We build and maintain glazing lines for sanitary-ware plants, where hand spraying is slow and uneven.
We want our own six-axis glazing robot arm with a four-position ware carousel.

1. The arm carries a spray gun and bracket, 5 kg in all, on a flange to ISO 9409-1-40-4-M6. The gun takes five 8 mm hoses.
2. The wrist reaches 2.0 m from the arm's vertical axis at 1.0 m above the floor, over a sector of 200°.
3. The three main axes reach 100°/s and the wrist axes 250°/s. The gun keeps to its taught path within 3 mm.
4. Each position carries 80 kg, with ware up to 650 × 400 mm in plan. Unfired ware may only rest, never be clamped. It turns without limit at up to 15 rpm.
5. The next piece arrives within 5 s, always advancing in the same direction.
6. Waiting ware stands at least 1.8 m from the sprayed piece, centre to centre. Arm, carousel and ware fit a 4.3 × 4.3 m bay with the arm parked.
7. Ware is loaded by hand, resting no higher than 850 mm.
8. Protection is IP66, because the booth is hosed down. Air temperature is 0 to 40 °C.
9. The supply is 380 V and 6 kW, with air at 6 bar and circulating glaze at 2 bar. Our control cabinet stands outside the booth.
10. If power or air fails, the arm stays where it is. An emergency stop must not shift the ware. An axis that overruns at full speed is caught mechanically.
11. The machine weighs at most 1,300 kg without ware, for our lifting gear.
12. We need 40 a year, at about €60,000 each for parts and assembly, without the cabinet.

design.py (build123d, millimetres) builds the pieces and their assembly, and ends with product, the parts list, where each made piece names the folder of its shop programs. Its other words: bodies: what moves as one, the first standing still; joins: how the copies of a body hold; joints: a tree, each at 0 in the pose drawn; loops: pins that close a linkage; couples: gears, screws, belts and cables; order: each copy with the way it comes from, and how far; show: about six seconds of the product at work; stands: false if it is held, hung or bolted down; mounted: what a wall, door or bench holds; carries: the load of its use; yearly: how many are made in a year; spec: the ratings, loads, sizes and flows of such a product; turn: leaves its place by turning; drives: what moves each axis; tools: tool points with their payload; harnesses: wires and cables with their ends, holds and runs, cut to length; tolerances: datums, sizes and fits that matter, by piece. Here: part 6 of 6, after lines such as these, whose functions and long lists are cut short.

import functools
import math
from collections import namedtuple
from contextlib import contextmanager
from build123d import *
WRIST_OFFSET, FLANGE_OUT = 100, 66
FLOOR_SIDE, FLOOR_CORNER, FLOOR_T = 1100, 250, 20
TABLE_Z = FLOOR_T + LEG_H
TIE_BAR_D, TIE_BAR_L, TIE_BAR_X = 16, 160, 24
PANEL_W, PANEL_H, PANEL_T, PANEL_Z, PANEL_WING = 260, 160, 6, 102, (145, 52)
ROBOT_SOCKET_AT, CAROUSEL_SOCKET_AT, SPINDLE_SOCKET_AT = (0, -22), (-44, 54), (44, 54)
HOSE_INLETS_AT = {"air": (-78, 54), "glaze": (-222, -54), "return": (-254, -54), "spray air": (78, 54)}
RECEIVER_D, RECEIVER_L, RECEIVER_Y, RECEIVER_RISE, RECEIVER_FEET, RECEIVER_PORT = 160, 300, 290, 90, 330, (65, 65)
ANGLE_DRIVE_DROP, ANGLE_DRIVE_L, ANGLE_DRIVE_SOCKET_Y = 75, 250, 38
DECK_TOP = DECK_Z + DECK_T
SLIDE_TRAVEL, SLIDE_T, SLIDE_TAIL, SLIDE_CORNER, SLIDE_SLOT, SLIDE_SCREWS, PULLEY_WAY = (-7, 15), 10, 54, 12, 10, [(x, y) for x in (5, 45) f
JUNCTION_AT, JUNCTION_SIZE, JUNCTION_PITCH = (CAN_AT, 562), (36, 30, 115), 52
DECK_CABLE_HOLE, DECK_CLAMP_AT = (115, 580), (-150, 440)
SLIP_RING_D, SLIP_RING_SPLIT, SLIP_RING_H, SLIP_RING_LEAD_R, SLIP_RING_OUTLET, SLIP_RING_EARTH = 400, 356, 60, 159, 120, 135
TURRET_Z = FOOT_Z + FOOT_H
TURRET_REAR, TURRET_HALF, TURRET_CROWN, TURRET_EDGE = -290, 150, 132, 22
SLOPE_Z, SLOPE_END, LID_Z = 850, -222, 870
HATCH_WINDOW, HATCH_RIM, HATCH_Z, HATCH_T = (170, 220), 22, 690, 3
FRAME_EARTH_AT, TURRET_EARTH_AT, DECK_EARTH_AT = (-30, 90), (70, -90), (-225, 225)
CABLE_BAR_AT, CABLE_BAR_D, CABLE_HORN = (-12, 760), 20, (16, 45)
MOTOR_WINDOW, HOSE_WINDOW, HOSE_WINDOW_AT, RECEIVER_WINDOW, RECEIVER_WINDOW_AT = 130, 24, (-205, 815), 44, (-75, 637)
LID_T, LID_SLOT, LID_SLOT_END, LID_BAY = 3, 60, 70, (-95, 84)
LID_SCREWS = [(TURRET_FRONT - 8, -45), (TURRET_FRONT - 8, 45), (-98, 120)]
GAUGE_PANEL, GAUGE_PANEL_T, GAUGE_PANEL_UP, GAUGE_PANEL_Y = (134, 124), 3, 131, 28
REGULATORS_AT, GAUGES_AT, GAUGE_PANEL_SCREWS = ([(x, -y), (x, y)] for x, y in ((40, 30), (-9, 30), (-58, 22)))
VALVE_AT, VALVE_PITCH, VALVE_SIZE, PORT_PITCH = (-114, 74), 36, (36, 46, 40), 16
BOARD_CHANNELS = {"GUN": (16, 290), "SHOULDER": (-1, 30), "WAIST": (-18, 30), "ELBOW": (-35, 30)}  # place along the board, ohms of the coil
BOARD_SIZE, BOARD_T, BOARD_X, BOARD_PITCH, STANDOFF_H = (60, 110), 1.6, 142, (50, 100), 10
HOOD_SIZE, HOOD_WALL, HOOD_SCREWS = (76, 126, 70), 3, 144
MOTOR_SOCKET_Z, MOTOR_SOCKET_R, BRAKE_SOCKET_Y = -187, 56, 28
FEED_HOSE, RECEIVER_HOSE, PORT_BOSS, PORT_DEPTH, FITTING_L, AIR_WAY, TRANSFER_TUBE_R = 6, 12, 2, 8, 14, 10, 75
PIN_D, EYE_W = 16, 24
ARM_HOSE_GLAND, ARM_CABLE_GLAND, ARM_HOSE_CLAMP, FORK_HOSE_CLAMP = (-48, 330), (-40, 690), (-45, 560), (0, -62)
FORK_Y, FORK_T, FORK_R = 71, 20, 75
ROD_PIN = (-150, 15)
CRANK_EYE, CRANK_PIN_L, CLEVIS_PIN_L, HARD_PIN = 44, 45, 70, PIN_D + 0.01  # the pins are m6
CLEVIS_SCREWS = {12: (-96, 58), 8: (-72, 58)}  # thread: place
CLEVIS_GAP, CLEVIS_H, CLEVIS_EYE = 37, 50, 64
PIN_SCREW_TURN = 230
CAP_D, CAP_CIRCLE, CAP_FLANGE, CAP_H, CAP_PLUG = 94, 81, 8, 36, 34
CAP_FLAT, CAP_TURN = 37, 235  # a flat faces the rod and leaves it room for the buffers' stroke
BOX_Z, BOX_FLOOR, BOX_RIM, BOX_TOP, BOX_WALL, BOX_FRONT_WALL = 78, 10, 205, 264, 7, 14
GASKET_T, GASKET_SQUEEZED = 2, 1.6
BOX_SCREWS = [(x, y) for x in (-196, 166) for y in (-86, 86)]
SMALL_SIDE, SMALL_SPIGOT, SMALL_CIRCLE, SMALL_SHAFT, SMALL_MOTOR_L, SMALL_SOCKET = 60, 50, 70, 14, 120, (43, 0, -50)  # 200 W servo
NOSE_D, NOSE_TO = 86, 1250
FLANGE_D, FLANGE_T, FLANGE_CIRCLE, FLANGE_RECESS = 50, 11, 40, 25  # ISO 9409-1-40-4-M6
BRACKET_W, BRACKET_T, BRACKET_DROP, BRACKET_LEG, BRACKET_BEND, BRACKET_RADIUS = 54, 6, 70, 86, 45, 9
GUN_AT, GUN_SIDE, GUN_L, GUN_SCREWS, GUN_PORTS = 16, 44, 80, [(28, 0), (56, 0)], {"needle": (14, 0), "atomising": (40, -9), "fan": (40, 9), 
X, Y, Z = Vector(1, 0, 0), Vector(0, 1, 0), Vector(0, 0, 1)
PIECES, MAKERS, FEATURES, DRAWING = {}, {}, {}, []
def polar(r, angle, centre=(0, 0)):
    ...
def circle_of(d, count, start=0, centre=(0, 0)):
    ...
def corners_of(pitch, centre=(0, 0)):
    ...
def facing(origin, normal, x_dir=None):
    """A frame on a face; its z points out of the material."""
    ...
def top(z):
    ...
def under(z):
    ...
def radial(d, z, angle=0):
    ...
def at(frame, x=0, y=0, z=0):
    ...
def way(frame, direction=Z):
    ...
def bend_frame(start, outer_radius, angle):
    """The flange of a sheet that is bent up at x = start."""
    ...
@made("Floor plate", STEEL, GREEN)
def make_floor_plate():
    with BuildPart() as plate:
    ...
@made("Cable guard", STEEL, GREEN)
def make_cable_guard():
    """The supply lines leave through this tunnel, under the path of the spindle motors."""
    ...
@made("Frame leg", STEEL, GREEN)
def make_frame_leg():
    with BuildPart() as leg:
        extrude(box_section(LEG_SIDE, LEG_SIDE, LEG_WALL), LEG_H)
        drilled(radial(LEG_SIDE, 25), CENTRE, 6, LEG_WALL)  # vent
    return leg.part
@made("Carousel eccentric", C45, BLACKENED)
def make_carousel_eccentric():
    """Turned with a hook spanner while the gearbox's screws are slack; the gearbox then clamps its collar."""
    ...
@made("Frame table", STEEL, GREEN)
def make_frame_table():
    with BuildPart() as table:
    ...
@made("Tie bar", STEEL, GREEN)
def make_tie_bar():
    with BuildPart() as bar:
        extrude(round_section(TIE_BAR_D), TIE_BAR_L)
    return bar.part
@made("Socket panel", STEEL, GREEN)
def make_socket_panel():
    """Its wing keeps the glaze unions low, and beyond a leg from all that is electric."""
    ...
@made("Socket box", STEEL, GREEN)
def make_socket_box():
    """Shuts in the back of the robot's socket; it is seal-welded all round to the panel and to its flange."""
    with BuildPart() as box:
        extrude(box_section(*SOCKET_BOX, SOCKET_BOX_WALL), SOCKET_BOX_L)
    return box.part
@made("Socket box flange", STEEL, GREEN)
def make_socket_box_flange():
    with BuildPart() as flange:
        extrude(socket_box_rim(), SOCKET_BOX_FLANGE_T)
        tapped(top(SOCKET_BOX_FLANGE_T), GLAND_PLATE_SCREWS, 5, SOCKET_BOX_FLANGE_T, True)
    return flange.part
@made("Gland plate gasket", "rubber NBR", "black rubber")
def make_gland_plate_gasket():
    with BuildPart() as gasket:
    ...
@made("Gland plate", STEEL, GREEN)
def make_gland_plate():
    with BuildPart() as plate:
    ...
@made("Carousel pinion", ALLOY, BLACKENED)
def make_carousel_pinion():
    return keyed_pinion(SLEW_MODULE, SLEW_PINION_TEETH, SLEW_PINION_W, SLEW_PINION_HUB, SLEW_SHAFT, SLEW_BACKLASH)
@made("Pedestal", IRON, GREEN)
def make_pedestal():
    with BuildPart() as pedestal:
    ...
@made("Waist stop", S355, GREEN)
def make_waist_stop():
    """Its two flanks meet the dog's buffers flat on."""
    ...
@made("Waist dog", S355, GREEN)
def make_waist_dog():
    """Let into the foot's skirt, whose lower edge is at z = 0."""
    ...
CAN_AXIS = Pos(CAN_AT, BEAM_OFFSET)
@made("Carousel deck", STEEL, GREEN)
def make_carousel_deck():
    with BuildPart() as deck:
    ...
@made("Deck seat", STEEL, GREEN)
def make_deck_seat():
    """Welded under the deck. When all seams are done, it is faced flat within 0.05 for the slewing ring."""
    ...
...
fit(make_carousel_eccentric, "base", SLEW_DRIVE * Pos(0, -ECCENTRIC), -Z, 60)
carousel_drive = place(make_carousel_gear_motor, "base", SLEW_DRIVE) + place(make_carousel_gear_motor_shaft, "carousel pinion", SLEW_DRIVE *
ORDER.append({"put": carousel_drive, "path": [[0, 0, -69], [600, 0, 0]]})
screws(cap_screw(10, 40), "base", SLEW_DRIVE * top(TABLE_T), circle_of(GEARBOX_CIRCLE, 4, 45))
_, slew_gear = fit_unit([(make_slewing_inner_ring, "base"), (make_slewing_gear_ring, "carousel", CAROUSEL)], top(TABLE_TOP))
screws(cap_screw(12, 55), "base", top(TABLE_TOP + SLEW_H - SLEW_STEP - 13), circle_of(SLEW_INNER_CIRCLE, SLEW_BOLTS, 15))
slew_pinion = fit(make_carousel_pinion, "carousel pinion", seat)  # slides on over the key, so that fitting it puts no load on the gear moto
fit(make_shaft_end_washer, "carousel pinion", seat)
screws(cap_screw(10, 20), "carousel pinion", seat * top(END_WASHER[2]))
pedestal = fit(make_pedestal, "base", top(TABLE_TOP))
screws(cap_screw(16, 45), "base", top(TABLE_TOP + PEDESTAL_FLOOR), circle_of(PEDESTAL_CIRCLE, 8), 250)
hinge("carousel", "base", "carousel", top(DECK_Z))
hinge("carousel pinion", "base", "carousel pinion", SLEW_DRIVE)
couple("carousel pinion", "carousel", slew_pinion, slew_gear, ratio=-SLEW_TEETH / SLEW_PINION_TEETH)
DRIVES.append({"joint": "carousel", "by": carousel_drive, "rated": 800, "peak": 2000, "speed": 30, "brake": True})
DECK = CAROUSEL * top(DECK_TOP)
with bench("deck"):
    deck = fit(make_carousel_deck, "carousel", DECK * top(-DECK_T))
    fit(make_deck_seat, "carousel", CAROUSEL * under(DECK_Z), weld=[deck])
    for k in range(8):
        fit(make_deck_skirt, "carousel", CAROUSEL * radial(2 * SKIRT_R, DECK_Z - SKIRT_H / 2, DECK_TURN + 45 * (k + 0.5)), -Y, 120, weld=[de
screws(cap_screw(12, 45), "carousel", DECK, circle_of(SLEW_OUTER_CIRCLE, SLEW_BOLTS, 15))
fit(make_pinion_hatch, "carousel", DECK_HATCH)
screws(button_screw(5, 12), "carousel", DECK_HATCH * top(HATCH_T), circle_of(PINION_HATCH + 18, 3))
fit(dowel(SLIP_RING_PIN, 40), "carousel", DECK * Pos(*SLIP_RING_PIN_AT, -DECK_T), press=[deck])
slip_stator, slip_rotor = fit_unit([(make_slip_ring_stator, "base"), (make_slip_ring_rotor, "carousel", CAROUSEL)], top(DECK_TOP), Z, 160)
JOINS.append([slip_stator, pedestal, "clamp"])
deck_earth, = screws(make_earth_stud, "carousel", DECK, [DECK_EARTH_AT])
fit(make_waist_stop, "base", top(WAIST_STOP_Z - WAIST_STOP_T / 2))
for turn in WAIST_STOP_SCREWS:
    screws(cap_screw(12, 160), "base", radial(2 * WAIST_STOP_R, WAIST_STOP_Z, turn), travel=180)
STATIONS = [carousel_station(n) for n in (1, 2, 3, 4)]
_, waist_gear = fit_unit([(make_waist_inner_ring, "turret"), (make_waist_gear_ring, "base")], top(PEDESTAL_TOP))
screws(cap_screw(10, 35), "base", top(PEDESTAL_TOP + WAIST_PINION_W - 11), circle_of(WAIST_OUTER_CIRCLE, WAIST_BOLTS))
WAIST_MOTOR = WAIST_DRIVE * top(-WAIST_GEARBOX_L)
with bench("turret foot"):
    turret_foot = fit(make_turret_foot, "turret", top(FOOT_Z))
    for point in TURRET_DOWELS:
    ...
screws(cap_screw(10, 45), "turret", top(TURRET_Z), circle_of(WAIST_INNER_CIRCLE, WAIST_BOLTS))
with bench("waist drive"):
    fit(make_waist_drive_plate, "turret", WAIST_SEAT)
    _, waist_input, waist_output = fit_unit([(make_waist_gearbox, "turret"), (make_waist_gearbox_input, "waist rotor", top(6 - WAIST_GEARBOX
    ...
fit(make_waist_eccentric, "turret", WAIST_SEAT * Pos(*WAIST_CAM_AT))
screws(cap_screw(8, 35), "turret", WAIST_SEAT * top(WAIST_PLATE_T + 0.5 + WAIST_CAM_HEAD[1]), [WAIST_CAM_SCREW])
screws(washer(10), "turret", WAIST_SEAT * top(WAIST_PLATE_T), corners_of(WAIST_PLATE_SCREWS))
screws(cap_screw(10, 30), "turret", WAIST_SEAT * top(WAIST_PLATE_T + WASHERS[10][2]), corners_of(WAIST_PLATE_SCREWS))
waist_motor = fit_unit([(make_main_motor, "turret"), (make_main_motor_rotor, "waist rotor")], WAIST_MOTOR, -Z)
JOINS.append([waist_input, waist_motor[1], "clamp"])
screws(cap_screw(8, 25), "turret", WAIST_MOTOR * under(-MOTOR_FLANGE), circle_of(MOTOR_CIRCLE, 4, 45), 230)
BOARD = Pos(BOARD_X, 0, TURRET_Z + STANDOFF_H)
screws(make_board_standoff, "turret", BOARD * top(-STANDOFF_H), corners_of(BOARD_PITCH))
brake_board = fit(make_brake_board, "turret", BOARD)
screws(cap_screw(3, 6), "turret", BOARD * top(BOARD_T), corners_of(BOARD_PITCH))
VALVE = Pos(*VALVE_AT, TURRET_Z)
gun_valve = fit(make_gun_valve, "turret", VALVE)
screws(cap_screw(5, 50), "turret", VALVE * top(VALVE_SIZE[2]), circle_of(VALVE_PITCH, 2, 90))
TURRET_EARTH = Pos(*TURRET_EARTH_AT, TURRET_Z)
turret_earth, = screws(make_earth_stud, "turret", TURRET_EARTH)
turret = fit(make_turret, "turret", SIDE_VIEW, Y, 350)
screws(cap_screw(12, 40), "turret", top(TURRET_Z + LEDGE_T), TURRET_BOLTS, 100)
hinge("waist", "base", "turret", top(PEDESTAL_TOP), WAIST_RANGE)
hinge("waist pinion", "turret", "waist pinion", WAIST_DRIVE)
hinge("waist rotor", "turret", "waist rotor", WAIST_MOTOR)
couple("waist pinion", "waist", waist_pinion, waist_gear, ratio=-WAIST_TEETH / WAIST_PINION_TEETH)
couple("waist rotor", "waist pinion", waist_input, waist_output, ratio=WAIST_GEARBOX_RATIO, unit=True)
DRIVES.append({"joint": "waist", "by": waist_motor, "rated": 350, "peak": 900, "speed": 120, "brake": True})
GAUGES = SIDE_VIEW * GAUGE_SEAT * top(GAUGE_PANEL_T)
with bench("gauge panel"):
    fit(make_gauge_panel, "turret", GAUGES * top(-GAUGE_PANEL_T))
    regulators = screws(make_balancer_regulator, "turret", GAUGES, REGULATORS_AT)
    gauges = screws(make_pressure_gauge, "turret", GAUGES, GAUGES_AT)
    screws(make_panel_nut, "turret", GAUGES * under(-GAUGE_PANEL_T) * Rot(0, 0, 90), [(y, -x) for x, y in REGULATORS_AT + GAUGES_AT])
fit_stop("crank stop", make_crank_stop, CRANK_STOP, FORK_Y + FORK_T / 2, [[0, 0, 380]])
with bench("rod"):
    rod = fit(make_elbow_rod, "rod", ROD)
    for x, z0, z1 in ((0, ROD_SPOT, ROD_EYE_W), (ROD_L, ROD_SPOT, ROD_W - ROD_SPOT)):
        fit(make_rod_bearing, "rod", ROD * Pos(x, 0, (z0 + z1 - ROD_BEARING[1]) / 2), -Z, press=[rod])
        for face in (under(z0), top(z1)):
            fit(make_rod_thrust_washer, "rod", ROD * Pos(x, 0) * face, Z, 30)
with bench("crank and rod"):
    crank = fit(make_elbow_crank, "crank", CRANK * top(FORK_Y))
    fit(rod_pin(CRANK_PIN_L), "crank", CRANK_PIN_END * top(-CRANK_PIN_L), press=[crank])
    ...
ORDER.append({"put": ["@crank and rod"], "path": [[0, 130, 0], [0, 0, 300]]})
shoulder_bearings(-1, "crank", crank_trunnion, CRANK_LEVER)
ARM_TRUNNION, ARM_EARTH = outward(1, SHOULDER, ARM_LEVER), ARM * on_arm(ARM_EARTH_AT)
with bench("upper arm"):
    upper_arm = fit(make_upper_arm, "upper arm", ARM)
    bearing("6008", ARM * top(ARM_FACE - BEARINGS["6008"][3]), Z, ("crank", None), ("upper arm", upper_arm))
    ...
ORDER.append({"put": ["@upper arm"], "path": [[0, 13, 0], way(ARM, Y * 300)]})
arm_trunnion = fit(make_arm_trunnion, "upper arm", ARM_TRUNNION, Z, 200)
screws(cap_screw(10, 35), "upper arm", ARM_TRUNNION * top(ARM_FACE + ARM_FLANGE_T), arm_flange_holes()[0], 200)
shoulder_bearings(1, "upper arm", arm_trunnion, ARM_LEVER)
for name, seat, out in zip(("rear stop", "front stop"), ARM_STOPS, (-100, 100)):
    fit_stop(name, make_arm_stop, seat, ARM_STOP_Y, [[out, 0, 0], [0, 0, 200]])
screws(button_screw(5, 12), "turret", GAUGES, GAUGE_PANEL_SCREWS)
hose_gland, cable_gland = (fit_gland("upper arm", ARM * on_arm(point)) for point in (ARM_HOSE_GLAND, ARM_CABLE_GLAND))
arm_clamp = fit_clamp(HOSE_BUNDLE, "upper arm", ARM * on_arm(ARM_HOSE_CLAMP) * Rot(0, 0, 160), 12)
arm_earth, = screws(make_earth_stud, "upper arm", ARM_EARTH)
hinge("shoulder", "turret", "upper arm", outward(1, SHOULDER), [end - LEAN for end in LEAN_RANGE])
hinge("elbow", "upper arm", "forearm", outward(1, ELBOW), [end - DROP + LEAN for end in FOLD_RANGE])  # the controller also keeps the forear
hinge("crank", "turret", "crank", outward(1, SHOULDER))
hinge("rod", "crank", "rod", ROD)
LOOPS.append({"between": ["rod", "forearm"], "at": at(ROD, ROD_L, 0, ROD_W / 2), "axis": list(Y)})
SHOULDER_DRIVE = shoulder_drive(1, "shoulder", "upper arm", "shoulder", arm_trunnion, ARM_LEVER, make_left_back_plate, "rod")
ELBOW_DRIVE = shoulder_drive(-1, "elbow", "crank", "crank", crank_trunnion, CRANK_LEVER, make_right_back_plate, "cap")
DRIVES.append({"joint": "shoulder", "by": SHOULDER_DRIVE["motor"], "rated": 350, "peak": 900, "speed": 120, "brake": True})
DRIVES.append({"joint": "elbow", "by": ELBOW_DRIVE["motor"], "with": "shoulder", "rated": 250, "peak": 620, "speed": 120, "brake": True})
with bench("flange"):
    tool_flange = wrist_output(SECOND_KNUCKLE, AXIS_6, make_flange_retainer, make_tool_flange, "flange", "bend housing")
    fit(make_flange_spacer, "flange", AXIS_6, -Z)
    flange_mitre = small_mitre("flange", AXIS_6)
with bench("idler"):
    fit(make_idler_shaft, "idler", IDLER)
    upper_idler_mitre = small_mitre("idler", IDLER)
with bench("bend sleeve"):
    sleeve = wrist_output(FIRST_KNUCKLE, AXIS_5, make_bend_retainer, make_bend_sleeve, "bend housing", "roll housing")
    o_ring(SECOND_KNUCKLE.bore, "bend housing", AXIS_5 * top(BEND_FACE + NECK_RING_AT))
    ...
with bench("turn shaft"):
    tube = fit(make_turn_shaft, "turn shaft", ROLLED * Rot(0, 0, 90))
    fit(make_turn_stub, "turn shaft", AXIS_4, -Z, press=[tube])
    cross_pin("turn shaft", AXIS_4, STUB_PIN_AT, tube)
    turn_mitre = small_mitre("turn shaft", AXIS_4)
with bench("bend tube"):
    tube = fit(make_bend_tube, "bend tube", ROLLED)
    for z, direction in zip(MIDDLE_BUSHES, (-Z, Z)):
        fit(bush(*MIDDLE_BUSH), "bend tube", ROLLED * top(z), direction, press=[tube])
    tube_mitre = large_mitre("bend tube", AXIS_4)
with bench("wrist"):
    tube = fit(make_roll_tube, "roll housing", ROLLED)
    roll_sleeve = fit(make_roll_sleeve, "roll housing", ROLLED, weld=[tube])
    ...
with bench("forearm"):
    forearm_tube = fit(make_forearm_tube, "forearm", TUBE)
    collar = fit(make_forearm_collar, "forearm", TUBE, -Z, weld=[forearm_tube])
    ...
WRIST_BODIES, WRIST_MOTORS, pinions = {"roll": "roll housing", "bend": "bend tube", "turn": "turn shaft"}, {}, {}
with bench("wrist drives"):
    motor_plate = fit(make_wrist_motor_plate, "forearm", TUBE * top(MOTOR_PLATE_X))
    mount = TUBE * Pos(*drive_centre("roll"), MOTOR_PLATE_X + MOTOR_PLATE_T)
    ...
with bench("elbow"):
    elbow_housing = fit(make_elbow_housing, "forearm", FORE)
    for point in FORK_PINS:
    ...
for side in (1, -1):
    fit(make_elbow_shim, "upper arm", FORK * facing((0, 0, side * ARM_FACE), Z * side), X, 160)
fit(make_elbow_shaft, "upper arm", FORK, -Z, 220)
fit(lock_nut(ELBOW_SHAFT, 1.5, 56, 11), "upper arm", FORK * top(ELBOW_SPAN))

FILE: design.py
for side in (1, -1):
    face = FORK * facing((0, 0, side * (FORK_Y + FORK_T)), Z * side, Vector(polar(1, CAP_TURN)))
    cap = fit(make_elbow_cap, "forearm", face)
    screws(cap_screw(5, 20), "forearm", face * top(CAP_FLANGE), circle_of(CAP_CIRCLE, 4, 45))
    fit(make_cap_plug, "forearm", face * top(CAP_H), snap=[cap])
CLEVIS = FORK * top(FORK_Y + FORK_T)
fit(make_rod_clevis, "forearm", CLEVIS)
fit(rod_pin(CLEVIS_PIN_L), "forearm", CLEVIS * Pos(*ROD_PIN, -FORK_T), press=[cheeks[1]])
for size, point in CLEVIS_SCREWS.items():
    screws(cap_screw(size, 55), "forearm", CLEVIS * top(CLEVIS_H - size - 1), [point])
set_screws(6, 20, "forearm", CLEVIS * Pos(*ROD_PIN), PIN_D, (CLEVIS_GAP + CLEVIS_H) / 2, [PIN_SCREW_TURN])

hinge("roll", "forearm", "roll housing", TUBE * top(NOSE_BEARINGS), (-360, 360))
hinge("bend", "roll housing", "bend housing", AXIS_5, (-180, 180))
hinge("turn", "bend housing", "flange", AXIS_6, (-360, 360))
hinge("bend tube", "roll housing", "bend tube", TUBE * top(NOSE_TO))
hinge("turn shaft", "bend tube", "turn shaft", TUBE * top(NOSE_TO))
hinge("idler", "bend housing", "idler", AXIS_5)
couple("bend tube", "bend", tube_mitre, bend_mitre, ratio=1)
couple("idler", "turn", lower_idler_mitre, flange_mitre, ratio=1)
couple("turn shaft", "idler", turn_mitre, upper_idler_mitre, ratio=1)
DRIVES.append({"joint": "roll", "by": WRIST_MOTORS["roll"][0], "rated": 20, "peak": 50, "speed": 300, "brake": True})
DRIVES.append({"joint": "bend", "by": WRIST_MOTORS["bend"][0], "with": "roll", "rated": 15, "peak": 40, "speed": 300, "brake": True})
DRIVES.append({"joint": "turn", "by": WRIST_MOTORS["turn"][0], "with": "bend", "rated": 10, "peak": 25, "speed": 300, "brake": True})

# ======== Gun, hose clips, lids, covers and ware
FLANGE = AXIS_6 * top(FLANGE_OUT)
GUN = FLANGE * bend_frame(BRACKET_DROP, BRACKET_RADIUS + BRACKET_T, BRACKET_BEND) * Pos(GUN_AT, 0)
fit(dowel(6, 12), "flange", FLANGE * Pos(FLANGE_CIRCLE / 2, 0, -8), press=[tool_flange])
with bench("gun"):
    spray_gun = fit(make_spray_gun, "flange", GUN)
    fit(make_gun_bracket, "flange", FLANGE)
    screws(cap_screw(6, 16), "flange", GUN * top(BRACKET_T), GUN_SCREWS)
step(["@gun"], way(FLANGE), 60)
screws(cap_screw(6, 16), "flange", FLANGE * top(BRACKET_T), circle_of(FLANGE_CIRCLE, 4, 45))
BAND = TUBE * top(880) * Rot(0, 0, -35)
band, = place(make_hose_band, "forearm", BAND)
ORDER.append({"put": [band], "in_place": "opened"})
JOINS.append([band, forearm_tube, "clamp"])
hose_clamp = fit_clamp(HOSE_BUNDLE, "forearm", FORK * Pos(*FORK_HOSE_CLAMP) * under(-FORK_Y - FORK_T) * Rot(0, 0, 85), 12)
HOOD, THROUGH_HATCH = BOARD * top(-STANDOFF_H), [[0, 0, 75], [200, 0, 0]]
ORDER.append({"put": place(make_board_hood, "turret", HOOD), "path": THROUGH_HATCH})
ORDER.append({"put": place(button_screw(5, 12), "turret", *[HOOD * Pos(*p, 4) for p in circle_of(HOOD_SCREWS, 2, 90)]), "path": THROUGH_HATCH})
fit(make_turret_lid, "turret", top(LID_Z), X, 440)
screws(button_screw(5, 12), "turret", top(LID_Z + LID_T), LID_SCREWS[:2], 280)
screws(button_screw(5, 12), "turret", top(LID_Z + LID_T), LID_SCREWS[2:], 280)
HATCH = SIDE_VIEW * HATCH_SEAT
fit(make_hatch_gasket, "turret", HATCH)
fit(make_turret_hatch, "turret", HATCH * top(GASKET_SQUEEZED))
screws(button_screw(5, 12), "turret", HATCH * top(GASKET_SQUEEZED + HATCH_T), HATCH_SCREWS)
fit(make_lid_gasket, "forearm", FORE * top(BOX_RIM))
fit(make_elbow_lid, "forearm", FORE * top(BOX_RIM + GASKET_SQUEEZED))
screws(make_sealing_washer, "forearm", FORE * top(BOX_TOP - 6), BOX_SCREWS)
screws(cap_screw(6, 65), "forearm", FORE * top(BOX_TOP - 5), BOX_SCREWS, 80)
for side, make_cover in ((1, make_right_cover), (-1, make_left_cover)):
    rim = SIDE_VIEW * top(side * TURRET_HALF)
    fit(make_cover, "turret", rim, Z * side, 240)
    for seat in cover_screw_seats(side):
        screws(button_screw(5, 12), "turret", rim * seat, travel=25)
for n, make_basin in ((1, make_large_basin), (2, make_small_basin)):
    fit(make_basin, f"spindle {n}", STATIONS[n - 1]["seat"], rests=STATIONS[n - 1]["slats"][1:-1])

# ======== Wiring and hoses. The cabinet stands apart; its cables end at the socket panel
# Supply rails, all from the cabinet (380 V AC, 6 kW):
#   Servo outputs, 400 V: waist, shoulder, elbow and carousel 3 A (9 A peak); three wrist motors 0.8 A (2.4 A peak).
#     Each motor has its own drive and one 600 V hybrid cable. Its encoder pair is twisted, has a screen and drain wire of its own, and carries supply, data and the winding's temperature.
#   48 V, 10 A, fused at 13 A, through two safety contactors in series: the four spindle motors, whose drives are built in.
#     Only this supply, their CAN pair and the two pulse-tested safe-torque-off channels, which have a return of their own, pass the slip ring.
#   24 V, 10 A (4.5 A are drawn), through the safety relay; breakers of 6 A for the brake board and of 2 A for each other branch.
#     The brake board switches the brakes of waist, shoulder and elbow (0.8 A each) and the gun's pilot valve (0.1 A) behind its 4 A fuse.
#     The brakes of carousel (0.8 A) and wrist (0.3 A each) are switched by their drives. The spray air regulator takes 0.3 A.
#   Air, 6 bar: the manifold feeds the pilot valve and the two balancer regulators, each of which fills or relieves a cylinder and its receiver:
#     the shoulder's on the rod side, the elbow's on the cap side. Each receiver has a pressure switch and an exhaust valve, which is padlocked open before work on a drive, with the arm propped.
#     Atomising and fan air have their own inlet and regulator. Glaze, 2 bar, circulates through the gun from the socket panel.
# The cabinet has the mains fuses, each drive its overload trip, and the brake board a fuse for the 24 V. Floor frame, carousel, turret, upper arm and elbow housing have earth studs of their own.
# The stop buttons on cabinet and pendant, and the pressure switches of the air supply and both receivers, open the two-channel safety relay. The drives ramp to rest in 0.7 s, so that the ware stays in place;
# then the relay's delayed contacts take the torque off, open the 48 V contactors and drop the brakes (stop category 1).
HARNESSES = []
EARTH_WIRE = "2.5 mm2 green-yellow"
TRUNK_R, HOSE_TRUNK_R = 15, 11  # the bundles that twist in the waist
POWER_CORES = {"U": "brown", "V": "black", "W": "grey", "PE": "green-yellow"}
ENCODER_CORES = {"ENC_P": "white 0.34 mm2", "ENC_N": "blue 0.34 mm2", "ENC_SCREEN": "green 0.34 mm2"}
BRAKE_CORES = {"BRAKE": "red 0.5 mm2", "BRAKE_LOW": "violet 0.5 mm2"}
BUS_CORES = {"+48V": "red", "0V": "blue", "PE": "green-yellow", "STO_A": "grey 0.34 mm2", "STO_B": "pink 0.34 mm2", "STO_0V": "black 0.34 mm2", "CAN_H": "white 0.34 mm2", "CAN_L": "brown 0.34 mm2"}


def end(copy, by, frame, x=0, y=0, z=0, out=Z, **more):
    return {"on": copy, "by": by, "at": at(frame, x, y, z), "out": way(frame, out), **more}


def tie(copy, x, y, z, **more):
    return {"tie": copy, "at": [x, y, z], "along": list(Z), **more}


def servo_cable(axis, amps, brake_amps=0, first=0):
    """From the socket, whose pins it takes after the first so many, to a motor."""
    cores = [(core, colour, load) for group, load in ((POWER_CORES, amps), (ENCODER_CORES, 0.1), (BRAKE_CORES, brake_amps)) if load for core, colour in group.items()]
    return {"kind": f"{len(cores)}x0.75 screened robot cable, 600 V hybrid with a screened encoder pair", "d": 9.5 if brake_amps else 9, "from": "socket", "to": axis,
            "cores": [["PE" if core == "PE" else f"{axis.upper()}_{core}", str(first + k), str(k), colour, load] for k, (core, colour, load) in enumerate(cores, 1)]}


def bus_cable(amps, start, finish):
    return {"kind": "8x1.5 screened cable, hybrid with a screened CAN pair", "d": 8.5, "from": start, "to": finish,
            "cores": [[net, str(k), str(k), colour, amps if k < 3 else 0.1] for k, (net, colour) in enumerate(BUS_CORES.items(), 1)]}


def hose(d, start, finish, colour="blue"):
    return {"kind": f"{colour} PU hose {d}x{d - (2 if d < 12 else 3)}", "d": d, "from": start, "to": finish}


def harness(name, after, ends, runs, cables, holds=None, wires=()):
    HARNESSES.append({"name": name, "after": after, "ends": ends, "holds": holds or {}, "runs": runs, "cables": cables, "wires": list(wires)})


LAST_OPEN = hose_clamp["by"]  # all is fitted but the lids and covers
BASE_OPEN = carousel_drive[0]  # the lower ends are made off before the deck goes on
INSIDE_PANEL = PANEL * top(PANEL_T - SOCKET_DEPTH)
FRAME_TIE_Z, HORN_TIE_Z = FLOOR_T + TIE_BAR_L - 15, CABLE_BAR_AT[1] - CABLE_HORN[1] + 12
MAIN_MOTORS = {"waist": (waist_motor, WAIST_MOTOR), "shoulder": (SHOULDER_DRIVE["motor"], SHOULDER_DRIVE["frame"]), "elbow": (ELBOW_DRIVE["motor"], ELBOW_DRIVE["frame"])}
control_nets = [("+24V", "red 0.75 mm2", 2.5), ("GND", "blue 0.75 mm2", 2.5), *[(f"{name}_ON", colour, 0.01) for name, colour in zip(BOARD_CHANNELS, ("white", "grey", "brown", "black"))]]
spray_nets = [("SPRAY_24V", "brown", 0.3), ("ATOMISING_SET", "white", 0.01), ("SPRAY_0V", "blue", 0.3), ("FAN_SET", "black", 0.01)]
earths = {"frame earth": end(frame_earth, "ring M6", FRAME_EARTH, z=EARTH_COLLAR, out=-Y, row=list(Z), after=BASE_OPEN),
          "turret earth": end(turret_earth, "ring M6", TURRET_EARTH, z=EARTH_COLLAR, out=-X, row=list(Z)),
          "arm earth": end(arm_earth, "ring M6", ARM_EARTH, z=EARTH_COLLAR, out=-Y, row=way(ARM_EARTH)),
          "housing earth": end(box_earth, "ring M6", BOX_EARTH, z=EARTH_COLLAR, out=-X, row=way(BOX_EARTH))}
switches = {f"{name} pressure": end(pressure_switches[side], "M8 3", RECEIVERS[side] * SWITCH_PORT, z=SWITCH_L, keyed="numbered sleeve", after=BASE_OPEN) for name, side in (("shoulder", 1), ("elbow", -1))}

harness("Arm", LAST_OPEN,
        {"socket": end(robot_socket, "heavy-duty 72", INSIDE_PANEL, *ROBOT_SOCKET_AT, out=-Z, drawn=socket_insert, row=list(Y), amps=16, keyed="coding pins", fitted_in_place=True),
         "board": {"board": brake_board, "ref": "J1"}, "regulator": end(spray_regulator, "M12 4", SPRAY_REGULATOR * SPRAY_SOCKET), **earths, **switches,
         **{axis: end(motor[0], "M17 7", frame, MOTOR_SOCKET_R, 0, MOTOR_SOCKET_Z, X, keyed="coded insert") for axis, (motor, frame) in MAIN_MOTORS.items()},
         **{axis: end(motor[0], "M17 9", frame, *SMALL_SOCKET, -Z, keyed="coded insert") for axis, (motor, frame) in WRIST_MOTORS.items()}},
        [["socket", 56, "gland"], {"via": ["gland", 190, "frame"], "cover": "ties"}, ["gland", 165, "frame earth"], ["gland", 180, "regulator"], *[["gland", 215, name] for name in switches],
         ["frame", 570, "turret"], ["turret", 405, [-20, -50, 770], [-30, -75, 580], "turret earth"],
         ["turret", 160, "waist"], *[["turret", 330, [-30, side * 40, 805], [-95, side * 85, 735], axis] for axis, side in (("shoulder", 1), ("elbow", -1))], ["turret", 365, [70, 30, 785], "board"],
         {"via": ["turret", 1100, [30, 14, 870], at(ARM, -80, 0, -16), at(ARM, 5, 330, 25), "arm"], "cover": "braid"}, ["arm", 120, "arm earth"],
         {"via": ["arm", 770, at(ARM, -110, 900, -310), "housing"], "cover": "braid"}, ["housing", 115, "housing earth"],
         *[["housing", length, axis] for axis, length in zip(WRIST_MOTORS, (215, 155, 215))]],
        [*[servo_cable(axis, 3, first=7 * k) for k, axis in enumerate(MAIN_MOTORS)], *[servo_cable(axis, 0.8, 0.3, 21 + 9 * k) for k, axis in enumerate(WRIST_MOTORS)],
         *[{"kind": kind, "d": d, "from": "socket", "to": to, "cores": [[net, str(first + k), str(k), colour, amps] for k, (net, colour, amps) in enumerate(nets, 1)]}
           for kind, d, to, first, nets in (("6x0.5 robot cable", 6.5, "board", 48, control_nets), ("4x0.34 screened cable", 5, "regulator", 54, spray_nets))],
         *[{"kind": "2x0.34 cable", "d": 4, "from": "socket", "to": name,
            "cores": [[f"{name.upper().replace(' ', '_')}_{net}", str(63 + 2 * k + j), pin, colour, 0.01] for j, (net, pin, colour) in enumerate((("TEST", "1", "brown"), ("OK", "3", "blue")))]}
           for k, name in enumerate(switches)]],
        {"gland": trunk_gland, "frame": tie(tie_bar, TIE_BAR_X - TIE_BAR_D / 2 - TRUNK_R, 0, FRAME_TIE_Z, after=BASE_OPEN), "turret": tie(turret, CABLE_BAR_AT[0] + CABLE_HORN[0] / 2 + TRUNK_R, 0, HORN_TIE_Z),
         "arm": cable_gland, "housing": box_gland},
        [["PE", f"socket.{59 + k}", f"{stud}.1", f"{EARTH_WIRE} flex"] for k, stud in enumerate(earths)])

coils = {"GUN": end(gun_valve, "M8 3", VALVE, VALVE_SIZE[0] / 2, 0, 28, X, keyed="numbered sleeve"),
         **{axis.upper(): end(motor[0], "M8 3", frame, MOTOR_SOCKET_R - 8, BRAKE_SOCKET_Y, MOTOR_SOCKET_Z, X, keyed="numbered sleeve") for axis, (motor, frame) in MAIN_MOTORS.items()}}
coil_ways = {"GUN": [375, [120, 65, 650], [20, 74, 570]], "SHOULDER": [445, [120, 60, 750], [-20, 85, 735]],
             "WAIST": [450, [120, -35, 700], [0, -45, 790]], "ELBOW": [350, [110, -65, 660], [-30, -75, 630]]}
for k, (name, (_, ohms)) in enumerate(BOARD_CHANNELS.items()):
    amps = round(24 / ohms, 1)
    harness("Gun valve lead" if name == "GUN" else f"{name.title()} brake lead", LAST_OPEN, {"board": {"board": brake_board, "ref": f"J{k + 2}", "keyed": "numbered sleeve"}, "coil": coils[name]},
            [["board", *coil_ways[name], "coil"]],
            [{"kind": "2x0.5 cable", "d": 5, "from": "board", "to": "coil", "cores": [["COIL_24V", "1", "1", "brown", amps], [f"{name}_LOW", "2", "3", "blue", amps]]}])

harness("Carousel drive", BASE_OPEN,
        {"socket": end(carousel_socket, "M23 9", INSIDE_PANEL, *CAROUSEL_SOCKET_AT, out=-Z), "carousel": end(carousel_drive[0], "M23 9", SLEW_DRIVE, -ANGLE_DRIVE_L, ANGLE_DRIVE_SOCKET_Y, -ANGLE_DRIVE_DROP, -X)},
        [["socket", 130, "carousel"]], [servo_cable("carousel", 3, 0.8)])
harness("Slip ring feed", slip_stator,
        {"socket": end(spindle_socket, "M23 8", INSIDE_PANEL, *SPINDLE_SOCKET_AT, out=-Z, amps=20, fitted_in_place=True),
         "ring": end(slip_stator, "mould", top(DECK_TOP), 0, -SLIP_RING_LEAD_R, -10, -Z)},
        [["socket", 320, [-25, -100, 165], [0, -SLIP_RING_LEAD_R, TABLE_Z], "ring"]], [bus_cable(10, "socket", "ring")])
for n, station in enumerate(STATIONS, 1):
    deck_top = station["frame"] * top(DECK_TOP)
    low, high = (end(station["box"], "M12 power 8", deck_top * Pos(*JUNCTION_AT), side * (JUNCTION_SIZE[0] / 2 + 2), 0, z, X * side) for side, z in JUNCTION_SOCKETS)
    harness(f"Deck cable {n}", station["clamp"]["by"], {"ring": end(slip_rotor, "mould", deck_top * radial(SLIP_RING_D, 26, SLIP_RING_OUTLET), z=14), "box": low},
            [["ring", 270, "clamp", 165, "box"]], [bus_cable(2.5, "ring", "box")], {"clamp": station["clamp"]})
    harness(f"Spindle cable {n}", station["clamp"]["by"], {"box": high, "motor": end(station["motor"], "M12 power 8", deck_top * CAN_AXIS * top(-SLIDE_T), 0, *SPINDLE_SOCKET, Y)},
            [["box", 445, at(deck_top, *DECK_CABLE_HOLE), at(deck_top, 70, 615, -205), "motor"]], [bus_cable(2.5, "box", "motor")])
harness("Deck earth", deck_earth,
        {"ring": end(slip_rotor, "mould", DECK * radial(SLIP_RING_D, 26, SLIP_RING_EARTH), z=14), "stud": end(deck_earth, "ring M6", DECK, *DECK_EARTH_AT, EARTH_COLLAR, Vector(polar(-1, SLIP_RING_EARTH)), row=list(Z))},
        [["ring", 105, "stud"]], [], wires=[["PE", "ring.1", "stud.1", EARTH_WIRE]])

panel_ends = {name: end(inlets[name], "fitting", INSIDE_PANEL, *point, out=-Z, after=BASE_OPEN) for name, point in HOSE_INLETS_AT.items()}
elbow_feed, shoulder_feed, air_supply, gun_feed = (end(gun_valve, "fitting", VALVE, *p, VALVE_SIZE[2] + 8) for p in corners_of((PORT_PITCH, PORT_PITCH)))
harness("Air supply", LAST_OPEN, {"inlet": panel_ends["air"], "manifold": air_supply},
        [["inlet", 770, [-85, 72, 175], [-36, 4, TABLE_Z], [-36, 4, TURRET_Z], [-66, 32, 635], "manifold"]], [hose(8, "inlet", "manifold")])
harness("Spray air supply", BASE_OPEN, {"inlet": panel_ends["spray air"], "regulator": end(spray_regulator, "fitting", SPRAY_REGULATOR * SPRAY_INLET)},
        [["inlet", 210, "regulator"]], [hose(10, "inlet", "regulator")])
for k, (name, side, drive, feed, lengths) in enumerate((("Shoulder", 1, SHOULDER_DRIVE, shoulder_feed, (395, 790)), ("Elbow", -1, ELBOW_DRIVE, elbow_feed, (415, 790)))):
    to_gauge, *ports = (end(regulators[k], "fitting", GAUGES, *p, -REGULATOR_DEPTH, -Z) for p in circle_of(PORT_PITCH, 3, 180, REGULATORS_AT[k]))
    window = [[HOSE_WINDOW_AT[0], side * y, HOSE_WINDOW_AT[1]] for y in (TURRET_HALF - 35, TURRET_HALF + 25)]
    small_port, large_port = (end(fitting, "fitting", mouth) for fitting, mouth in drive["ports"])
    harness(f"{name} regulator feed", LAST_OPEN, {"manifold": feed, "regulator": ports[k - 1]}, [["manifold", 420, [-112, GAUGE_PANEL_Y + 18 * side, LID_Z], "regulator"]], [hose(6, "manifold", "regulator")])
    harness(f"{name} gauge hose", "@gauge panel", {"regulator": to_gauge, "gauge": end(gauges[k], "fitting", GAUGES, *GAUGES_AT[k], -GAUGE_DEPTH, -Z)},
            [["regulator", 72, "gauge"]], [hose(4, "regulator", "gauge")])
    harness(f"{name} balancer hose", LAST_OPEN, {"regulator": ports[k], "cylinder": small_port},
            [["regulator", lengths[0], [-135, GAUGE_PANEL_Y + 44 * side, LID_Z], *window, at(drive["ports"][0][1], z=25), "cylinder"]], [hose(FEED_HOSE, "regulator", "cylinder")])
    harness(f"{name} receiver hose", LAST_OPEN,
            {"receiver": end(receivers[side], "fitting", RECEIVERS[side], -side * RECEIVER_PORT[0], -RECEIVER_D / 2 - 14, RECEIVER_PORT[1], -Y, after=BASE_OPEN), "cylinder": large_port},
            [["receiver", lengths[1], [-22, side * 32, TABLE_Z], [-22, side * 32, TURRET_Z], [RECEIVER_WINDOW_AT[0], side * TURRET_HALF, RECEIVER_WINDOW_AT[1]], "cylinder"]], [hose(RECEIVER_HOSE, "receiver", "cylinder")])

GUN_BACK = GUN * top(-GUN_SIDE - 14)
GUN_LOOP = 1300  # hangs deep enough for the wrist's whole range
sources = {"needle": gun_feed, "glaze": panel_ends["glaze"], "return": panel_ends["return"],
           **{port: end(spray_regulator, "fitting", SPRAY_REGULATOR * outlet, after=BASE_OPEN) for port, outlet in zip(("atomising", "fan"), SPRAY_OUTLETS)}}
harness("Gun hoses", LAST_OPEN,
        {**{f"{port} feed": source for port, source in sources.items()}, **{port: end(spray_gun, "fitting", GUN_BACK, *p, out=-Z) for port, p in GUN_PORTS.items()}},
        [["glaze feed", 285, [-60, 212, 45], "floor"], ["return feed", 305, [-60, 226, 38], "floor"], ["floor", 255, [48, 10, 45], "frame"],
         *[[f"{port} feed", length, "frame"] for port, length in (("atomising", 180), ("fan", 175))], ["frame", 625, [-80, 25, 380], "turret"], ["needle feed", 210, "turret"],
         ["turret", 740, [30, -14, 870], at(ARM, -80, 0, 16), "arm"], {"via": ["arm", 275, "high"], "cover": "ties"}, ["high", 480, at(ARM, -135, 760, -118), at(ARM, -135, 890, -118), "elbow"],
         {"via": ["elbow", 900, "band"], "cover": "ties"}, ["band", GUN_LOOP, [625, 40, 1240], [695, 20, 1000], "fork"], *[["fork", length, port] for port, length in zip(GUN_PORTS, (83, 78, 78, 84, 84))]],
        [hose(8, f"{port} feed", port, "grey") for port in GUN_PORTS],
        {"frame": tie(tie_bar, TIE_BAR_X, -TIE_BAR_D / 2 - HOSE_TRUNK_R, FRAME_TIE_Z, after=BASE_OPEN), "turret": tie(turret, CABLE_BAR_AT[0] - CABLE_HORN[0] / 2 - HOSE_TRUNK_R, 0, HORN_TIE_Z),
         "floor": {**glaze_clamp, "after": BASE_OPEN}, "arm": hose_gland, "high": arm_clamp, "elbow": hose_clamp, "band": {"by": band, "at": at(BAND, BAND_REACH), "along": way(BAND)},
         "fork": {"at": at(GUN_BACK, GUN_L / 2, 0, -75), "along": way(GUN_BACK)}})

def copies(name):
    return [frame * MAKERS[name]() for frame in PLACES[name]]


if __name__ == "__main__":
    assembly = Compound(children=[
        *copies("Floor plate"),  # Floor plate
        *copies("Frame leg"),  # Frame leg
        *copies("Tie bar"),  # Tie bar
        *copies("Frame table"),  # Frame table
        *copies("Socket panel"),  # Socket panel
        *copies("Socket box"),  # Socket box
        *copies("Socket box flange"),  # Socket box flange
        *copies("Cable guard"),  # Cable guard
        *copies("Robot socket"),  # Robot socket
        *copies("Cap screw M4x12, thread lock"),  # Cap screw M4x12, thread lock
        *copies("Socket insert"),  # Socket insert
        *copies("Cap screw M3x8"),  # Cap screw M3x8
        *copies("Gland plate gasket"),  # Gland plate gasket
        *copies("Gland plate"),  # Gland plate
        *copies("Cap screw M5x16"),  # Cap screw M5x16
        *copies("Trunk gland"),  # Trunk gland
        *copies("Drive socket"),  # Drive socket
        *copies("Air inlet"),  # Air inlet
        *copies("Glaze inlet"),  # Glaze inlet
        *copies("Spray air inlet"),  # Spray air inlet
        *copies("Cable clamp 16"),  # Cable clamp 16
        *copies("Button screw M5x12"),  # Button screw M5x12
        *copies("Spray air regulator"),  # Spray air regulator
        *copies("Air receiver"),  # Air receiver
        *copies("Exhaust valve"),  # Exhaust valve
        *copies("Pressure switch"),  # Pressure switch
        *copies("Cap screw M8x20"),  # Cap screw M8x20
        *copies("Earth stud"),  # Earth stud
        *copies("Carousel eccentric"),  # Carousel eccentric
        *copies("Carousel gear motor"),  # Carousel gear motor
        *copies("Carousel gear motor shaft"),  # Carousel gear motor shaft
        *copies("Cap screw M10x40"),  # Cap screw M10x40
        *copies("Slewing ring inner ring"),  # Slewing ring inner ring
        *copies("Slewing ring gear ring"),  # Slewing ring gear ring
        *copies("Cap screw M12x55"),  # Cap screw M12x55
        *copies("Carousel pinion"),  # Carousel pinion
        *copies("Shaft end washer"),  # Shaft end washer
        *copies("Cap screw M10x20, thread lock"),  # Cap screw M10x20, thread lock
        *copies("Pedestal"),  # Pedestal
        *copies("Cap screw M16x45"),  # Cap screw M16x45
        *copies("Carousel deck"),  # Carousel deck
        *copies("Deck seat"),  # Deck seat
        *copies("Deck skirt"),  # Deck skirt
        *copies("Cap screw M12x45"),  # Cap screw M12x45
        *copies("Pinion hatch"),  # Pinion hatch
        *copies("Dowel pin 10x40"),  # Dowel pin 10x40
        *copies("Slip ring stator"),  # Slip ring stator
        *copies("Slip ring rotor"),  # Slip ring rotor
        *copies("Waist stop"),  # Waist stop
        *copies("Cap screw M12x160"),  # Cap screw M12x160
        *copies("Spindle housing"),  # Spindle housing
        *copies("Bearing 7006 inner ring"),  # Bearing 7006 inner ring
        *copies("Bearing 7006 outer ring"),  # Bearing 7006 outer ring
        *copies("Shaft seal 40x55"),  # Shaft seal 40x55
        *copies("Work spindle"),  # Work spindle
        *copies("Lock nut M30"),  # Lock nut M30
        *copies("Key 8x7x36"),  # Key 8x7x36
        *copies("Pulley 8M 26 teeth"),  # Pulley 8M 26 teeth
        *copies("Set screw M6x10, thread lock"),  # Set screw M6x10, thread lock
        *copies("Slat carrier"),  # Slat carrier
        *copies("Support slat"),  # Support slat
        *copies("Button screw M8x30"),  # Button screw M8x30
        *copies("Spindle gear motor"),  # Spindle gear motor
        *copies("Spindle gear motor shaft"),  # Spindle gear motor shaft
        *copies("Motor slide"),  # Motor slide
        *copies("Countersunk screw M8x25"),  # Countersunk screw M8x25
        *copies("Carousel beam"),  # Carousel beam
        *copies("Spindle pad"),  # Spindle pad
        *copies("Beam tail"),  # Beam tail
        *copies("Belt duct"),  # Belt duct
        *copies("Beam foot"),  # Beam foot
        *copies("Drive can"),  # Drive can
        *copies("Root wall"),  # Root wall
        *copies("Root top"),  # Root top
        *copies("Jack lug"),  # Jack lug
        *copies("Beam belt"),  # Beam belt
        *copies("Washer M8"),  # Washer M8
        *copies("Cap screw M8x22"),  # Cap screw M8x22
        *copies("Jack nut"),  # Jack nut
        *copies("Jack screw"),  # Jack screw
        *copies("Beam plug"),  # Beam plug
        *copies("Can lid"),  # Can lid
        *copies("Cap screw M12x35"),  # Cap screw M12x35
        *copies("Junction box"),  # Junction box
        *copies("Cable clamp 9"),  # Cable clamp 9
        *copies("Waist bearing inner ring"),  # Waist bearing inner ring
        *copies("Waist bearing gear ring"),  # Waist bearing gear ring
        *copies("Cap screw M10x35"),  # Cap screw M10x35
        *copies("Turret foot"),  # Turret foot
        *copies("Dowel pin 10x30"),  # Dowel pin 10x30
        *copies("Grease nipple"),  # Grease nipple
        *copies("Waist dog"),  # Waist dog
        *copies("Cap screw M16x65"),  # Cap screw M16x65
        *copies("Waist buffer"),  # Waist buffer
        *copies("Cap screw M10x45"),  # Cap screw M10x45
        *copies("Waist drive plate"),  # Waist drive plate
        *copies("Waist gearbox"),  # Waist gearbox
        *copies("Waist gearbox input"),  # Waist gearbox input
        *copies("Waist gearbox output"),  # Waist gearbox output
        *copies("Cap screw M8x25"),  # Cap screw M8x25
        *copies("Waist pinion"),  # Waist pinion
        *copies("Waist eccentric"),  # Waist eccentric
        *copies("Cap screw M8x35"),  # Cap screw M8x35
        *copies("Washer M10"),  # Washer M10
        *copies("Cap screw M10x30"),  # Cap screw M10x30
        *copies("Main motor"),  # Main motor
        *copies("Main motor rotor"),  # Main motor rotor
        *copies("Board standoff"),  # Board standoff
        *copies("Brake board"),  # Brake board
        *copies("Cap screw M3x6"),  # Cap screw M3x6
        *copies("Gun valve"),  # Gun valve
        *copies("Cap screw M5x50"),  # Cap screw M5x50
        *copies("Turret"),  # Turret
        *copies("Cap screw M12x40"),  # Cap screw M12x40
        *copies("Gauge panel"),  # Gauge panel
        *copies("Balancer regulator"),  # Balancer regulator
        *copies("Pressure gauge"),  # Pressure gauge
        *copies("Panel nut"),  # Panel nut
        *copies("Crank stop"),  # Crank stop
        *copies("End buffer"),  # End buffer
        *copies("Cap screw M16x35, thread lock"),  # Cap screw M16x35, thread lock
        *copies("Elbow rod"),  # Elbow rod
        *copies("Rod bearing"),  # Rod bearing
        *copies("Rod thrust washer"),  # Rod thrust washer
        *copies("Elbow crank"),  # Elbow crank
        *copies("Hardened pin 16x45"),  # Hardened pin 16x45
        *copies("Pin end washer"),  # Pin end washer
        *copies("Cap screw M8x16, thread lock"),  # Cap screw M8x16, thread lock
        *copies("Crank trunnion"),  # Crank trunnion
        *copies("Shoulder bearing housing"),  # Shoulder bearing housing
        *copies("Bearing 32012 inner ring"),  # Bearing 32012 inner ring
        *copies("Bearing 32012 outer ring"),  # Bearing 32012 outer ring
        *copies("Shaft seal 70x95"),  # Shaft seal 70x95
        *copies("Seal ring"),  # Seal ring
        *copies("Lock nut M60"),  # Lock nut M60
        *copies("Upper arm"),  # Upper arm
        *copies("Bearing 6008 inner ring"),  # Bearing 6008 inner ring
        *copies("Bearing 6008 outer ring"),  # Bearing 6008 outer ring
        *copies("Arm plug"),  # Arm plug
        *copies("Button screw M5x8"),  # Button screw M5x8
        *copies("Arm trunnion"),  # Arm trunnion
        *copies("Arm stop"),  # Arm stop
        *copies("Cable gland"),  # Cable gland
        *copies("Cable clamp 21"),  # Cable clamp 21
        *copies("Left back plate"),  # Left back plate
        *copies("Drive pillar"),  # Drive pillar
        *copies("Balancer anchor"),  # Balancer anchor
        *copies("Balancer lever"),  # Balancer lever
        *copies("Balancer cylinder"),  # Balancer cylinder
        *copies("Balancer piston rod"),  # Balancer piston rod
        *copies("Shoulder screw 20x25, thread lock"),  # Shoulder screw 20x25, thread lock
        *copies("Hose fitting 6"),  # Hose fitting 6
        *copies("Hose fitting 12"),  # Hose fitting 12
        *copies("Port plug"),  # Port plug
        *copies("Cylinder breather"),  # Cylinder breather
        *copies("Drive plate"),  # Drive plate
        *copies("Arm reducer"),  # Arm reducer
        *copies("Arm reducer output"),  # Arm reducer output
        *copies("Arm reducer input"),  # Arm reducer input
        *copies("Cap screw M8x30"),  # Cap screw M8x30
        *copies("Cap screw M8x40"),  # Cap screw M8x40
        *copies("Nut M8"),  # Nut M8
        *copies("Cap screw M10x80"),  # Cap screw M10x80
        *copies("Pulley 5M 72 teeth"),  # Pulley 5M 72 teeth
        *copies("Pulley 5M 36 teeth"),  # Pulley 5M 36 teeth
        *copies("Arm belt"),  # Arm belt
        *copies("Right back plate"),  # Right back plate
        *copies("Flange retainer"),  # Flange retainer
        *copies("O-ring 52"),  # O-ring 52
        *copies("Shaft seal 33x45"),  # Shaft seal 33x45
        *copies("Tool flange"),  # Tool flange
        *copies("Bearing 3010 inner ring"),  # Bearing 3010 inner ring
        *copies("Bearing 3010 outer ring"),  # Bearing 3010 outer ring
        *copies("Flange spacer"),  # Flange spacer
        *copies("Small mitre gear"),  # Small mitre gear
        *copies("Spring pin 5x24"),  # Spring pin 5x24
        *copies("Idler shaft"),  # Idler shaft
        *copies("Bend retainer"),  # Bend retainer
        *copies("O-ring 62"),  # O-ring 62
        *copies("Shaft seal 45x55"),  # Shaft seal 45x55
        *copies("Bend sleeve"),  # Bend sleeve
        *copies("Bearing 4010 inner ring"),  # Bearing 4010 inner ring
        *copies("Bearing 4010 outer ring"),  # Bearing 4010 outer ring
        *copies("O-ring 43"),  # O-ring 43
        *copies("Bush 14x18"),  # Bush 14x18
        *copies("Large mitre gear"),  # Large mitre gear
        *copies("Spring pin 4x8"),  # Spring pin 4x8
        *copies("Turn shaft"),  # Turn shaft
        *copies("Turn stub"),  # Turn stub
        *copies("Bend tube"),  # Bend tube
        *copies("Bush 25x28"),  # Bush 25x28
        *copies("Roll tube"),  # Roll tube
        *copies("Roll sleeve"),  # Roll sleeve
        *copies("Roll tail"),  # Roll tail
        *copies("O-ring 57"),  # O-ring 57
        *copies("Bush 32x38"),  # Bush 32x38
        *copies("Wrist housing"),  # Wrist housing
        *copies("Button screw M3x10"),  # Button screw M3x10
        *copies("Wrist cap"),  # Wrist cap
        *copies("Button screw M4x12"),  # Button screw M4x12
        *copies("Flange housing"),  # Flange housing
        *copies("Flange cap"),  # Flange cap
        *copies("Forearm tube"),  # Forearm tube
        *copies("Forearm collar"),  # Forearm collar
        *copies("Forearm nose"),  # Forearm nose
        *copies("Bearing 6909 inner ring"),  # Bearing 6909 inner ring
        *copies("Bearing 6909 outer ring"),  # Bearing 6909 outer ring
        *copies("Shaft seal 50x68"),  # Shaft seal 50x68
        *copies("Bearing 6809 inner ring"),  # Bearing 6809 inner ring
        *copies("Bearing 6809 outer ring"),  # Bearing 6809 outer ring
        *copies("Tail spring"),  # Tail spring
        *copies("O-ring 104"),  # O-ring 104
        *copies("Wrist motor plate"),  # Wrist motor plate
        *copies("Roll gearbox mount"),  # Roll gearbox mount
        *copies("Cap screw M6x55"),  # Cap screw M6x55
        *copies("Dowel pin 6x20"),  # Dowel pin 6x20
        *copies("Motor plate gusset"),  # Motor plate gusset
        *copies("Cap screw M6x25"),  # Cap screw M6x25
        *copies("Wrist gearbox"),  # Wrist gearbox
        *copies("Wrist gearbox input"),  # Wrist gearbox input
        *copies("Wrist gearbox output"),  # Wrist gearbox output
        *copies("Cap screw M5x20"),  # Cap screw M5x20
        *copies("Wrist motor"),  # Wrist motor
        *copies("Wrist motor rotor"),  # Wrist motor rotor
        *copies("Wrist pinion"),  # Wrist pinion
        *copies("Set screw M5x6, thread lock"),  # Set screw M5x6, thread lock
        *copies("Elbow housing"),  # Elbow housing
        *copies("Dowel pin 8x20"),  # Dowel pin 8x20
        *copies("Fork cheek"),  # Fork cheek
        *copies("Bearing 7008 inner ring"),  # Bearing 7008 inner ring
        *copies("Bearing 7008 outer ring"),  # Bearing 7008 outer ring
        *copies("Sealing washer M8"),  # Sealing washer M8
        *copies("Roll wheel"),  # Roll wheel
        *copies("Thrust washer 32x45"),  # Thrust washer 32x45
        *copies("Thrust shim 32x45"),  # Thrust shim 32x45
        *copies("Bend wheel"),  # Bend wheel
        *copies("Dog screw M6, thread lock"),  # Dog screw M6, thread lock
        *copies("Thrust washer 25x35"),  # Thrust washer 25x35
        *copies("Thrust shim 25x35"),  # Thrust shim 25x35
        *copies("Turn wheel"),  # Turn wheel
        *copies("Sealing washer"),  # Sealing washer
        *copies("Breather drain"),  # Breather drain
        *copies("Fork web"),  # Fork web
        *copies("Elbow buffer"),  # Elbow buffer
        *copies("Fork bridge"),  # Fork bridge
        *copies("Elbow shim"),  # Elbow shim
        *copies("Elbow shaft"),  # Elbow shaft
        *copies("Lock nut M40"),  # Lock nut M40
        *copies("Elbow cap"),  # Elbow cap
        *copies("Cap plug"),  # Cap plug
        *copies("Rod clevis"),  # Rod clevis
        *copies("Hardened pin 16x70"),  # Hardened pin 16x70
        *copies("Cap screw M8x55"),  # Cap screw M8x55
        *copies("Set screw M6x20, thread lock"),  # Set screw M6x20, thread lock
        *copies("Dowel pin 6x12"),  # Dowel pin 6x12
        *copies("Spray gun"),  # Spray gun
        *copies("Gun bracket"),  # Gun bracket
        *copies("Cap screw M6x16, thread lock"),  # Cap screw M6x16, thread lock
        *copies("Hose band"),  # Hose band
        *copies("Board hood"),  # Board hood
        *copies("Turret lid"),  # Turret lid
        *copies("Hatch gasket"),  # Hatch gasket
        *copies("Turret hatch"),  # Turret hatch
        *copies("Lid gasket"),  # Lid gasket
        *copies("Elbow lid"),  # Elbow lid
        *copies("Cap screw M6x65"),  # Cap screw M6x65
        *copies("Right cover"),  # Right cover
        *copies("Left cover"),  # Left cover
        *copies("Large basin"),  # Large basin
        *copies("Small basin"),  # Small basin
    ])

product = {
    "name": "Six-axis ceramic glazing robot arm on a four-arm carousel",
    "yearly": 40,
    "pieces": PIECES,
    "bodies": BODIES,
    "joins": JOINS,
    "joints": JOINTS,
    "loops": LOOPS,
    "couples": COUPLES,
    "drives": DRIVES,
    "tools": [{"on": tool_flange, "at": at(FLANGE), "payload_kg": 5}],
    # The dowel holes of each pair are reamed with its pieces bolted together; a gauge holds the wrist gearboxes' seats true to the forearm's bore meanwhile.
    "tolerances": {"together": [["Turret foot", "Turret"], ["Upper arm", "Arm trunnion"], ["Elbow housing", "Fork cheek"],
                                ["Elbow housing", "Wrist motor plate"], ["Wrist motor plate", "Roll gearbox mount"]]},
    "harnesses": HARNESSES,
    "order": ORDER,
    "carries": [{"on": station["slats"], "newtons": 785} for station in STATIONS],
    "stands": False,
    "mounted": [floor_plate],
    # IP66 holds for wrist, elbow housing, the motors outside it, slip ring, sockets, socket box and the hood over the board; turret and side covers only keep off spray
    "spec": {"grams": 1161000, "volts": 380, "watts": 6000, "ip": 66, "celsius": [0, 40]},
    "show": [
        {"move": {"waist": -14, "shoulder": 16, "elbow": -14, "roll": 20, "bend": 25, "turn": -20, "spindle 2": 60}, "seconds": 1.2},
        {"move": {"waist": 6, "shoulder": 26, "elbow": -26, "roll": 55, "bend": -30, "turn": 25, "spindle 2": 180}, "seconds": 1.2},
        {"move": {"waist": -24, "shoulder": 10, "elbow": -4, "roll": -15, "bend": 40, "turn": -35, "spindle 2": 300}, "seconds": 1.2},
        {"move": {"waist": 35, "shoulder": -12, "elbow": -66, "roll": 28, "bend": 0, "turn": 0, "spindle 2": 360, "carousel": -45}, "seconds": 1.5},
        {"move": {"waist": -8, "shoulder": 12, "elbow": -12, "roll": 0, "bend": 15, "turn": 0, "carousel": -90, "spindle 1": 90}, "seconds": 1.5},
    ],
}
